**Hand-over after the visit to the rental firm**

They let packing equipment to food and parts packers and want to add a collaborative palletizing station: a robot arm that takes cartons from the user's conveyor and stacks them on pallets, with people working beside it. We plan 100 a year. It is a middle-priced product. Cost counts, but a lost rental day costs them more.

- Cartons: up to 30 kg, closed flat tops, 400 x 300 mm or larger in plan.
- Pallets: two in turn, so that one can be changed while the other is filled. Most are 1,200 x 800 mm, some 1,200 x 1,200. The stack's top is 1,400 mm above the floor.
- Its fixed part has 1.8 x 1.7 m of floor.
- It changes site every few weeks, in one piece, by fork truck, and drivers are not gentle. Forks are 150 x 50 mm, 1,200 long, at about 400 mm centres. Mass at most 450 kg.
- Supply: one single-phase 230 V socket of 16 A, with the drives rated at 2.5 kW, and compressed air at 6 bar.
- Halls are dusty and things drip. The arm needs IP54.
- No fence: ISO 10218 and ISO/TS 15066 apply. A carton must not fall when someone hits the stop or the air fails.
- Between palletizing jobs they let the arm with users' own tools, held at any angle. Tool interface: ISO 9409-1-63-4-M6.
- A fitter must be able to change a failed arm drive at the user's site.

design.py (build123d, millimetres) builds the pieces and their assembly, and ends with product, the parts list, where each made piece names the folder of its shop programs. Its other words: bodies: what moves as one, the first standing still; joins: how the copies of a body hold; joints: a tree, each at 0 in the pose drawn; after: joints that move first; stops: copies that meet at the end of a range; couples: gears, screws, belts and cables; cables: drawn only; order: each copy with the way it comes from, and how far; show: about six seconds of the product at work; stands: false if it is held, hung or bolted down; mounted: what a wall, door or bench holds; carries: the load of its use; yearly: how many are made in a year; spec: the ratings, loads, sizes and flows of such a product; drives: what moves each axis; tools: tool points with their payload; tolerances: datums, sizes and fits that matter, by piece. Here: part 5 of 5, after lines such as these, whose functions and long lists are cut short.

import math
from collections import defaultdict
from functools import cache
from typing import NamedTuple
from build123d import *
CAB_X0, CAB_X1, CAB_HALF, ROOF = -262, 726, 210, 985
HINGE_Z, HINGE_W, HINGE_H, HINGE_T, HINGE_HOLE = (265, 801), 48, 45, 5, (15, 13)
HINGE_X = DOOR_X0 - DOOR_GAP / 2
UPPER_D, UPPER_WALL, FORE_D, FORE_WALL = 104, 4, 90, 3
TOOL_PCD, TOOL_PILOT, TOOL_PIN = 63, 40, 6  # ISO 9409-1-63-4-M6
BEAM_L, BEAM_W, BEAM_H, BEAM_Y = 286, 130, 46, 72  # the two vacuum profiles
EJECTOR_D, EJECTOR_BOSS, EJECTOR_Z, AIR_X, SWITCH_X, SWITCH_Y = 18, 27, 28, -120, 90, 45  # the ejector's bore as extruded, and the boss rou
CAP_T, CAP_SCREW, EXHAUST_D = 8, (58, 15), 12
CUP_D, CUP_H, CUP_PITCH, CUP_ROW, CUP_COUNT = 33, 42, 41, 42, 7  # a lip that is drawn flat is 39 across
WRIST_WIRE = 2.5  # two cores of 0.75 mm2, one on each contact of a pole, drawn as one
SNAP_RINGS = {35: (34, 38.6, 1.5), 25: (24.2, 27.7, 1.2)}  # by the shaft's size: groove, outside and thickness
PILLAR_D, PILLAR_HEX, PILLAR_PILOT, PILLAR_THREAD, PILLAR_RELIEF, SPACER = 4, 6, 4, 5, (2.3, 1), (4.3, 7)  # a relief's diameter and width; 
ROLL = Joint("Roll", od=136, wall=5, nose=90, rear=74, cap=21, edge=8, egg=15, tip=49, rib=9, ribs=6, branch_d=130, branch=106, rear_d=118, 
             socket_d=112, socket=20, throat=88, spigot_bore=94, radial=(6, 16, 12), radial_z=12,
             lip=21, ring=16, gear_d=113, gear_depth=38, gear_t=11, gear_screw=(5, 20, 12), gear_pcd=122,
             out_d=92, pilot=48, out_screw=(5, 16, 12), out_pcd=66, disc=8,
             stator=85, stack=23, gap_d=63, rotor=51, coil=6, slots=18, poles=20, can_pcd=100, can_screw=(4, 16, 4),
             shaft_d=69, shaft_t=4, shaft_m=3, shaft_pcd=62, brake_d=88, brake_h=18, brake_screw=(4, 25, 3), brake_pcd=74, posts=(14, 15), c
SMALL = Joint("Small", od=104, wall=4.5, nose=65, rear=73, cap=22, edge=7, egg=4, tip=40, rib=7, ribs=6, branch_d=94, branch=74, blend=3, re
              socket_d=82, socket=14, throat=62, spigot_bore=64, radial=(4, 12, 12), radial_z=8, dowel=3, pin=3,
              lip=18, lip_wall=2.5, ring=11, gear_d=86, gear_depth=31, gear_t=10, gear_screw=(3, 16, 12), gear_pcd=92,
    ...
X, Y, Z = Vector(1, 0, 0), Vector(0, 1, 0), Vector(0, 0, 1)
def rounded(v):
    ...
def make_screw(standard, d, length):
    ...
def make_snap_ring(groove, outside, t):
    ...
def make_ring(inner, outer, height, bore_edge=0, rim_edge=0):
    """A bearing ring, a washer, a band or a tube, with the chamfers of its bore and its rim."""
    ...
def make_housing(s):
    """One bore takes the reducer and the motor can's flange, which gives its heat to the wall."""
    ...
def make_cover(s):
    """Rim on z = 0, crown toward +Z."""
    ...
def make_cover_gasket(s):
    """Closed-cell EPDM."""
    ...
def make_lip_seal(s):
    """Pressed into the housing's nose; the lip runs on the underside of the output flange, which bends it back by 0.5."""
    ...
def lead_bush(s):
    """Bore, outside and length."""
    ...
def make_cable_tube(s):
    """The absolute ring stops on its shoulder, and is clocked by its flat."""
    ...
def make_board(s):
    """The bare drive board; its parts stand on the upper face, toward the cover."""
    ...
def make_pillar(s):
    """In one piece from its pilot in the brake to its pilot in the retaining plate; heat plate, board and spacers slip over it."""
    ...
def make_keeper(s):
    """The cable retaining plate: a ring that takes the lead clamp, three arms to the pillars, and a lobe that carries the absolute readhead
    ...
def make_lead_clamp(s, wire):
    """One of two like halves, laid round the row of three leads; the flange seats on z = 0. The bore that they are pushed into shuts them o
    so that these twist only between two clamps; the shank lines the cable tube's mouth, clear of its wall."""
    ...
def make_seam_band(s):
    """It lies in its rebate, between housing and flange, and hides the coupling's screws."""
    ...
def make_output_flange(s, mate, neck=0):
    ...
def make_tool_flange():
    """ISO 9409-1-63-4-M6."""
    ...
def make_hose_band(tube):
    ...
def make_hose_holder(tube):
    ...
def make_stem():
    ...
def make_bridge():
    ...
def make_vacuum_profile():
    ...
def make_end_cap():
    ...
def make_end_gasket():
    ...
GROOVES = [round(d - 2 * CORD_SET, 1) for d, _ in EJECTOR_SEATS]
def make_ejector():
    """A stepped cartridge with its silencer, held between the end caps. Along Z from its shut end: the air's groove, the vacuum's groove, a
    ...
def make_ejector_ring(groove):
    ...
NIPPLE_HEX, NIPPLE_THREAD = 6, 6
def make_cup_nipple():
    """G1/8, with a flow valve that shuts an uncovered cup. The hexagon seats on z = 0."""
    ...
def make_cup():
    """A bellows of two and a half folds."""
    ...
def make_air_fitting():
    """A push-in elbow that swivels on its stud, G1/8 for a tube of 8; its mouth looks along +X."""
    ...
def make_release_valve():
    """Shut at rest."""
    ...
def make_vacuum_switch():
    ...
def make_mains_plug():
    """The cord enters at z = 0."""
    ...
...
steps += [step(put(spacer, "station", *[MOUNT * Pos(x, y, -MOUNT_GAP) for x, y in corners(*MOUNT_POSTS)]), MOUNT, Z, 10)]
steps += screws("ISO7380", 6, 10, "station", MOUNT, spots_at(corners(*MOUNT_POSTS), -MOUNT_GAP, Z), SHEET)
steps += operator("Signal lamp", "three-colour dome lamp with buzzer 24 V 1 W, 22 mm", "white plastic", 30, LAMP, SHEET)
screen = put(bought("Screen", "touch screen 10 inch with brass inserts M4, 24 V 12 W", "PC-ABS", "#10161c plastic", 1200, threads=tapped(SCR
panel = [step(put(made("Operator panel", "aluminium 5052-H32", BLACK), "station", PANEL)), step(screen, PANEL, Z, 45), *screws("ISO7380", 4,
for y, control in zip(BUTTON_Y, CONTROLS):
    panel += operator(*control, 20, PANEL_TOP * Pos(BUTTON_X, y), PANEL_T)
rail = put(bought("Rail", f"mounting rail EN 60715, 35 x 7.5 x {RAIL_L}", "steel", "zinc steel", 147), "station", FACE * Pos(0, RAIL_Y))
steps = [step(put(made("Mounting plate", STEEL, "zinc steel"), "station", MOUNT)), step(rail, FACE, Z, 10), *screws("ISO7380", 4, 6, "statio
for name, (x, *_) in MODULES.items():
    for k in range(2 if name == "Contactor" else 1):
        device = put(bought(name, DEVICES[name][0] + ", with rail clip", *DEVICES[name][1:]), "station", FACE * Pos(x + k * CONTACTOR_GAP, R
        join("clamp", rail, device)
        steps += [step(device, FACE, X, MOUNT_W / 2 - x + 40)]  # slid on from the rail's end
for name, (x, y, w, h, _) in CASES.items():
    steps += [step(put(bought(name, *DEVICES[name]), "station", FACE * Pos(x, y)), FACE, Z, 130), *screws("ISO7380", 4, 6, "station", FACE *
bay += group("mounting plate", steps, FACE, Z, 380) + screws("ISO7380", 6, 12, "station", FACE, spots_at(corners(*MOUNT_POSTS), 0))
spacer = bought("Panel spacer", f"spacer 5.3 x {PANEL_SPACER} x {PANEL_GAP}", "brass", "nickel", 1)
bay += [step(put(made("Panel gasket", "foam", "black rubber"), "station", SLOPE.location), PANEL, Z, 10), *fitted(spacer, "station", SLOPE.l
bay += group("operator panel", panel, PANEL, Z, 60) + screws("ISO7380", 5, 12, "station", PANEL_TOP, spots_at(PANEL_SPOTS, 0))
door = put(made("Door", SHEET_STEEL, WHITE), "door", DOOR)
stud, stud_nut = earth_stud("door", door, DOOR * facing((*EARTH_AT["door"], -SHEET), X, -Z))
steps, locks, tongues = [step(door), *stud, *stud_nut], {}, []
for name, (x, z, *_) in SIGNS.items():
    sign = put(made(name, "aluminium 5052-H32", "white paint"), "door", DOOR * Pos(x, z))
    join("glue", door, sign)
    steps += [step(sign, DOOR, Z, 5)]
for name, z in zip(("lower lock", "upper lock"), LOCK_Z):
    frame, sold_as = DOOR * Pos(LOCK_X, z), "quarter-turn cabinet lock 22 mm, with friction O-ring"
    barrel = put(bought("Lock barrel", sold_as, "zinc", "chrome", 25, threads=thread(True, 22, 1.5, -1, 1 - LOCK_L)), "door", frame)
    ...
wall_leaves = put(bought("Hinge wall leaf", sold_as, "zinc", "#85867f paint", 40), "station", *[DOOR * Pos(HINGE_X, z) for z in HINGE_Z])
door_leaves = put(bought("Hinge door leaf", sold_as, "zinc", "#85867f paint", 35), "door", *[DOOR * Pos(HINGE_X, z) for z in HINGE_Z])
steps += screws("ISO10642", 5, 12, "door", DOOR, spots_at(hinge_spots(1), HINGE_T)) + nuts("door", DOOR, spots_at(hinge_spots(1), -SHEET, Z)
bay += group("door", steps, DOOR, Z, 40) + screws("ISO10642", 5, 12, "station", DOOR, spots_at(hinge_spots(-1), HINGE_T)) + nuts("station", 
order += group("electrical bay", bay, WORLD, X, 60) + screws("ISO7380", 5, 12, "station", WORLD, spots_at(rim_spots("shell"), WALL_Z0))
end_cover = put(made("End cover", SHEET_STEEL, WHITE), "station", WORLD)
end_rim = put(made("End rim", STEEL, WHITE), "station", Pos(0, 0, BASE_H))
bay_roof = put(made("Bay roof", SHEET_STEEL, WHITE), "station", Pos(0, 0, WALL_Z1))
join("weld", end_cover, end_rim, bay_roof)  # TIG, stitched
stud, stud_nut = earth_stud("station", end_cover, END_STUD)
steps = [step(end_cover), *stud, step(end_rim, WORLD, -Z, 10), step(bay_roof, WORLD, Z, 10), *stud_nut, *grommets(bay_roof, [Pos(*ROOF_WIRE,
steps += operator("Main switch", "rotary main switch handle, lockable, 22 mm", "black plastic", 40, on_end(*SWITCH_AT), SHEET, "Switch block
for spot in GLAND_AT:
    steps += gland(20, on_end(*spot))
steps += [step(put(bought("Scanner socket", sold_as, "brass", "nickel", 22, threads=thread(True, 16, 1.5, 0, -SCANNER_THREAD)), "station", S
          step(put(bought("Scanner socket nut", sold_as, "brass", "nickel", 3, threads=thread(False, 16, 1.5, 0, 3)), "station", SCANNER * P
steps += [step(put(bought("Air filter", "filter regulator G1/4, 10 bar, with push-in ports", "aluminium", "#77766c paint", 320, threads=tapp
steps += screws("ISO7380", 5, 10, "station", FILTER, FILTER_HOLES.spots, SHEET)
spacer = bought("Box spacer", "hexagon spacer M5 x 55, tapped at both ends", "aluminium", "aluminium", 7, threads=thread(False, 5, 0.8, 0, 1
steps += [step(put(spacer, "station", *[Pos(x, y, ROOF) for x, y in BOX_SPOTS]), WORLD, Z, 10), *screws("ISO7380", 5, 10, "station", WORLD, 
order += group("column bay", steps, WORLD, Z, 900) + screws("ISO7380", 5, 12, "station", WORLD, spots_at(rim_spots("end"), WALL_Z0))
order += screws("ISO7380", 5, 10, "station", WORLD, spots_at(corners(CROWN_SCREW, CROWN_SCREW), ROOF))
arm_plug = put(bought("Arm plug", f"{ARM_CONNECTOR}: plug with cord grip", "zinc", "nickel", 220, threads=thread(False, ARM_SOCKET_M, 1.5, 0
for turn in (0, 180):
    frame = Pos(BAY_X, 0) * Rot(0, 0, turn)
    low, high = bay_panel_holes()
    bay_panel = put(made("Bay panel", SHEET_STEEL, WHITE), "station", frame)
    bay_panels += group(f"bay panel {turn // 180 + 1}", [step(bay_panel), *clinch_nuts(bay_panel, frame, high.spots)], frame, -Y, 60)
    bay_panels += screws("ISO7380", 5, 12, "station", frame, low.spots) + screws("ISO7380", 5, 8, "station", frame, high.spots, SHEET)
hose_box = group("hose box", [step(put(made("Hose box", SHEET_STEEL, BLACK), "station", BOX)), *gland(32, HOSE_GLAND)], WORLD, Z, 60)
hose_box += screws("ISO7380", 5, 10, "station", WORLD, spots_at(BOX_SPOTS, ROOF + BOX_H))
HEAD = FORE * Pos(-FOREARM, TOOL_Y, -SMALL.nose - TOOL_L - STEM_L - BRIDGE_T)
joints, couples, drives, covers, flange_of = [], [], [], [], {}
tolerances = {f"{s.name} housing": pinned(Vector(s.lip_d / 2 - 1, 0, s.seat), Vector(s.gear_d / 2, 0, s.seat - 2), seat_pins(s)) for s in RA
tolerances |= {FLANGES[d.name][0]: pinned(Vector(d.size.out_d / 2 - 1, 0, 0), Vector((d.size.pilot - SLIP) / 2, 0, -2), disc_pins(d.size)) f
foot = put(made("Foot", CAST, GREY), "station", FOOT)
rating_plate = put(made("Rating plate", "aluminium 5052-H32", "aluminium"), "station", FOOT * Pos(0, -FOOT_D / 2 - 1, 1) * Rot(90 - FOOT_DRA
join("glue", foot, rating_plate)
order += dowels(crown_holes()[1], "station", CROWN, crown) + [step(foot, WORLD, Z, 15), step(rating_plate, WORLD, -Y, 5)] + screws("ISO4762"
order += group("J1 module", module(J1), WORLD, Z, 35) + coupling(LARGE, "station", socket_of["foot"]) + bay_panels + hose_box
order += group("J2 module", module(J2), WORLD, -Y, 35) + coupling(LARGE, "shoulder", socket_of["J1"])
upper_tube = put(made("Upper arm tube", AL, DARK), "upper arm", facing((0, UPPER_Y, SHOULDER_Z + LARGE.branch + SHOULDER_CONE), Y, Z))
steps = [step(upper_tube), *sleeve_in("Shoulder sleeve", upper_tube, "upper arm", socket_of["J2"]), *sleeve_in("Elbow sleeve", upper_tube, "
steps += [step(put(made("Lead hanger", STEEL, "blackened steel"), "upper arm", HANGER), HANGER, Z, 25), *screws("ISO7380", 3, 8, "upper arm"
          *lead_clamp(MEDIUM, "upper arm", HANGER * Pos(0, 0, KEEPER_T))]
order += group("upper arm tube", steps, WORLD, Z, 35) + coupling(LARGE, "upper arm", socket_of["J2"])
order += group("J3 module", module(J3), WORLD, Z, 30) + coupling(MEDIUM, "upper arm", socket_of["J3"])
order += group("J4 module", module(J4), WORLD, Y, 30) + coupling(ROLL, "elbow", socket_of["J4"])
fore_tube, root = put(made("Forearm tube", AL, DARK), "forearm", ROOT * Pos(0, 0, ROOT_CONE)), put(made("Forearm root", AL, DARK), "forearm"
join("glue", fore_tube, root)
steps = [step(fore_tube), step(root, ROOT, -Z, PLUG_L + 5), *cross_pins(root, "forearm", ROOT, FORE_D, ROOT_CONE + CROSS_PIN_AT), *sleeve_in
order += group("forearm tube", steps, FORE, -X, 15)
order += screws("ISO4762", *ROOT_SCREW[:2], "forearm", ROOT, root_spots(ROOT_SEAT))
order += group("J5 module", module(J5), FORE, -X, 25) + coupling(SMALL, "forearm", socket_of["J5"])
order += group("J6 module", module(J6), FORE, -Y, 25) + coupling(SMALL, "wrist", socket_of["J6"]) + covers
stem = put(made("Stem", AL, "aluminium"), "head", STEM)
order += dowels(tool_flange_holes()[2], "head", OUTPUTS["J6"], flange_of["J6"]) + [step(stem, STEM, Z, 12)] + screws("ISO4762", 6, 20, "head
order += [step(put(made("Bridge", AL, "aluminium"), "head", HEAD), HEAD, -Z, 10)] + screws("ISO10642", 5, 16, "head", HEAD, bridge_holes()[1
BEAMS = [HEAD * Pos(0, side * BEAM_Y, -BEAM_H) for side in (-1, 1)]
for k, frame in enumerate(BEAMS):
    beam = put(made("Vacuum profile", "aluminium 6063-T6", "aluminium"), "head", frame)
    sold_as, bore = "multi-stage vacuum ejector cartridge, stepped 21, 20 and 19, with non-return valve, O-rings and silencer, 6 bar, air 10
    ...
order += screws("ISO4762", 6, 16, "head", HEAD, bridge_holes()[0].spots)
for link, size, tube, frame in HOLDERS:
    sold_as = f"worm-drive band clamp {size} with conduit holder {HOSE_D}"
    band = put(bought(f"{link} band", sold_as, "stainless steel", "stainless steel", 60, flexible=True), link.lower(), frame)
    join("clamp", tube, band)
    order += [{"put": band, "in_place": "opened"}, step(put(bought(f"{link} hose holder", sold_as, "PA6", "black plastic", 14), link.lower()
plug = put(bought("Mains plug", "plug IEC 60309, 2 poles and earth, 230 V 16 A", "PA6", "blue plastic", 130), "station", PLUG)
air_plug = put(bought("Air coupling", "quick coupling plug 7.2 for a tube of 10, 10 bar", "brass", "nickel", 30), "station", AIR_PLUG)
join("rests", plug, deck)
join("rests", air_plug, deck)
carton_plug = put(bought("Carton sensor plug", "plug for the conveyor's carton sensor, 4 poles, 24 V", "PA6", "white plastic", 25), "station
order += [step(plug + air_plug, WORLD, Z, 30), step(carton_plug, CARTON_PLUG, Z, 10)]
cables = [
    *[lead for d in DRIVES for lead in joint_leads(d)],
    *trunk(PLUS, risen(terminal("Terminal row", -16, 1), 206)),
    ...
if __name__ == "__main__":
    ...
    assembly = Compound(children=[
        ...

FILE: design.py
        *[place * make_snap_ring(*SNAP_RINGS[SMALL.stem]) for place in places["Wrist snap ring"]],  # Wrist snap ring
        *[place * make_housing(SMALL) for place in places["Small housing"]],  # Small housing
        *[place * make_lip_seal(SMALL) for place in places["Small lip seal"]],  # Small lip seal
        *[place * make_output_flange(SMALL, SMALL) for place in places["Small output flange"]],  # Small output flange
        *[place * make_cable_tube(SMALL) for place in places["Small cable tube"]],  # Small cable tube
        *[place * make_board(SMALL) for place in places["Wrist drive board"]],  # Wrist drive board
        *[place * make_keeper(SMALL) for place in places["Wrist retaining plate"]],  # Wrist retaining plate
        *[place * make_ring(*lead_bush(SMALL)) for place in places["Wrist lead bush"]],  # Wrist lead bush
        *[place * make_screw("ISO4762", 3, 20) for place in places["Cap screw M3x20"]],  # Cap screw M3x20
        *[place * make_pillar(ROLL) for place in places["Roll pillar"]],  # Roll pillar
        *[place * make_lead_clamp(ROLL, WRIST_WIRE) for place in places["Roll lead clamp"]],  # Roll lead clamp
        *[place * make_lead_clamp(SMALL, WRIST_WIRE) for place in places["Wrist lead clamp"]],  # Wrist lead clamp
        *[place * make_screw("ISO4762", 3, 16) for place in places["Cap screw M3x16"]],  # Cap screw M3x16
        *[place * make_pillar(SMALL) for place in places["Small pillar"]],  # Small pillar
        *[place * make_ring(*SPACER, SMALL.posts[1]) for place in places["Board spacer 14"]],  # Board spacer 14
        *[place * make_cover_gasket(SMALL) for place in places["Small cover gasket"]],  # Small cover gasket
        *[place * make_cover(SMALL) for place in places["Small cover"]],  # Small cover
        *[place * make_seam_band(SMALL) for place in places["Small seam band"]],  # Small seam band
        *[place * make_screw("ISO10642", 4, 12) for place in places["Countersunk screw M4x12"]],  # Countersunk screw M4x12
        *[place * make_tool_flange() for place in places["Tool flange"]],  # Tool flange
        *[place * make_stem() for place in places["Stem"]],  # Stem
        *[place * make_screw("ISO4762", 6, 20) for place in places["Cap screw M6x20"]],  # Cap screw M6x20
        *[place * make_bridge() for place in places["Bridge"]],  # Bridge
        *[place * make_vacuum_profile() for place in places["Vacuum profile"]],  # Vacuum profile
        *[place * make_ejector() for place in places["Ejector"]],  # Ejector
        *[place * make_ejector_ring(GROOVES[0]) for place in places["Ejector O-ring 17.8"]],  # Ejector O-ring 17.8
        *[place * make_ejector_ring(GROOVES[1]) for place in places["Ejector O-ring 16.8"]],  # Ejector O-ring 16.8
        *[place * make_ejector_ring(GROOVES[2]) for place in places["Ejector O-ring 15.8"]],  # Ejector O-ring 15.8
        *[place * make_end_gasket() for place in places["End gasket"]],  # End gasket
        *[place * make_end_cap() for place in places["End cap"]],  # End cap
        *[place * make_screw("ISO10642", 4, 16) for place in places["Countersunk screw M4x16"]],  # Countersunk screw M4x16
        *[place * make_cup_nipple() for place in places["Cup nipple"]],  # Cup nipple
        *[place * make_cup() for place in places["Cup"]],  # Cup
        *[place * make_air_fitting() for place in places["Air fitting"]],  # Air fitting
        *[place * make_release_valve() for place in places["Release valve"]],  # Release valve
        *[place * make_vacuum_switch() for place in places["Vacuum switch"]],  # Vacuum switch
        *[place * make_screw("ISO4762", 6, 16) for place in places["Cap screw M6x16"]],  # Cap screw M6x16
        *[place * make_hose_band(UPPER_D) for place in places["Upper arm band"]],  # Upper arm band
        *[place * make_hose_holder(UPPER_D) for place in places["Upper arm hose holder"]],  # Upper arm hose holder
        *[place * make_hose_band(FORE_D) for place in places["Forearm band"]],  # Forearm band
        *[place * make_hose_holder(FORE_D) for place in places["Forearm hose holder"]],  # Forearm hose holder
        *[place * make_mains_plug() for place in places["Mains plug"]],  # Mains plug
        *[place * make_air_coupling() for place in places["Air coupling"]],  # Air coupling
        *[place * make_carton_sensor_plug() for place in places["Carton sensor plug"]],  # Carton sensor plug
    ])

product = {
    "name": "Collaborative palletizing station, 30 kg",
    "yearly": 100,
    "pieces": pieces,
    "bodies": bodies,
    "joins": joins,
    "joints": [*joints, {"name": "door", "type": "hinge", "on": "station", "moves": "door", "at": [HINGE_X, -CAB_HALF - HINGE_T, 0], "axis": [0, 0, -1], "range": [0, 180], "after": {name: 90 for name in locks}}, *locks.values()],
    "stops": [{"joint": "door", "at": 0, "between": door + door_gasket}, {"joint": "door", "at": 180, "between": [door_leaves[0], wall_leaves[0]]}],
    "couples": couples,
    "tolerances": tolerances,
    # Standing with 30 kg and the head hanging down, J3 carries 355 N m at most (rated 499). J2 (rated 819) carries 530 at the pick, 895 at the farthest place of a pallet 1,200 wide (1.53 m) and 990 at full reach (1.74 m).
    # Load diagram, which the robot controller keeps from the carton's mass and the safety controller watches by J2's current: without limit of time 30 kg to 1.38 m, 25 kg at 1.53 m and 20 kg at full reach.
    # With a carton J2 goes down at 60 degrees a second within the diagram, 40 outside it to 1.53 m and 20 beyond, so that what is left to its peak stops it in 0.4 s, before the brakes close.
    # They hold 1,600, 800 and 200 N m at J2, J3 and J5; only a power cut closes them on a turning motor, which puts 1,350 N m through J2's reducer, of 2,000 that it may take for a moment.
    # Over a cycle, half of it empty, J2's cubic mean is about 535 N m with acceleration, at 1,000 rpm, which gives its reducer some 18,000 hours. The same moment, with 110 N m sideways, tilts J1's crossed roller bearing
    # (pitch circle 123, 41.6 and 76 kN): it may take 1,550 N m at a static safety of 3, gets 1,155 at J2's peak, and lasts 40 million turns at the diagram's edge.
    # The speeds are those of the empty arm behind a scanner; with a carton the controller keeps within the supply's 2,500 W, which lifts at about 70 degrees a second
    "drives": drives,
    "tools": [{"on": stem[0], "at": rounded(point(HEAD, Z * -(BEAM_H + CUP_H))), "payload_kg": 30}],
    "cables": cables,
    "order": order,
    "show": [{"move": {"J1": 0, "J2": -25, "J3": -15, "J4": 0, "J5": -40, "J6": 0}, "seconds": 1},
             {"move": {"J1": 60, "J2": -5, "J3": -5, "J4": 10, "J5": -10, "J6": 60}, "seconds": 1},
             {"move": {"J1": 126, "J2": -15, "J3": -35, "J4": 0, "J5": -50, "J6": 126}, "seconds": 1.1},
             {"move": {"J1": 60, "J2": -5, "J3": -5, "J4": 0, "J5": -10, "J6": 60}, "seconds": 1.1},
             {"move": {"J1": 0, "J2": -25, "J3": -15, "J4": 0, "J5": -40, "J6": 0}, "seconds": 1},
             {"move": {"J1": -70, "J2": -5, "J3": -5, "J4": -10, "J5": -10, "J6": -70}, "seconds": 1.1},
             {"move": {"J1": -144, "J2": -15, "J3": -35, "J4": 0, "J5": -50, "J6": -144}, "seconds": 1.2},
             {"move": {"J1": 0, "J2": 0, "J3": 0, "J4": 0, "J5": 0, "J6": 0}, "seconds": 2.2}],
    "carries": [{"on": [f"Vacuum profile-{k + 1}" for k in range(len(BEAMS))], "newtons": 300}],
    "stands": False,
    "mounted": tabs,  # anchored to the floor
    "spec": {"grams": 400000, "volts": 230, "watts": 2500, "mates": [[flange_of["J6"][0], f"PCD {TOOL_PCD}"]],
             # The second flow is the suction: its 0.7 bar lie below the air outside
             "flows": [{"of": "air", "bar": bar, "in": rounded(point(BEAMS[0], mouth)), "out": rounded(point(BEAMS[0], (BEAM_L / 2 + CAP_T / 2, 0, EJECTOR_Z))), "bore": 2.5}
                       for bar, mouth in ((6, (AIR_X, 0, BEAM_H + 12)), (0.7, (0, 0, -NIPPLE_HEX)))]},
}
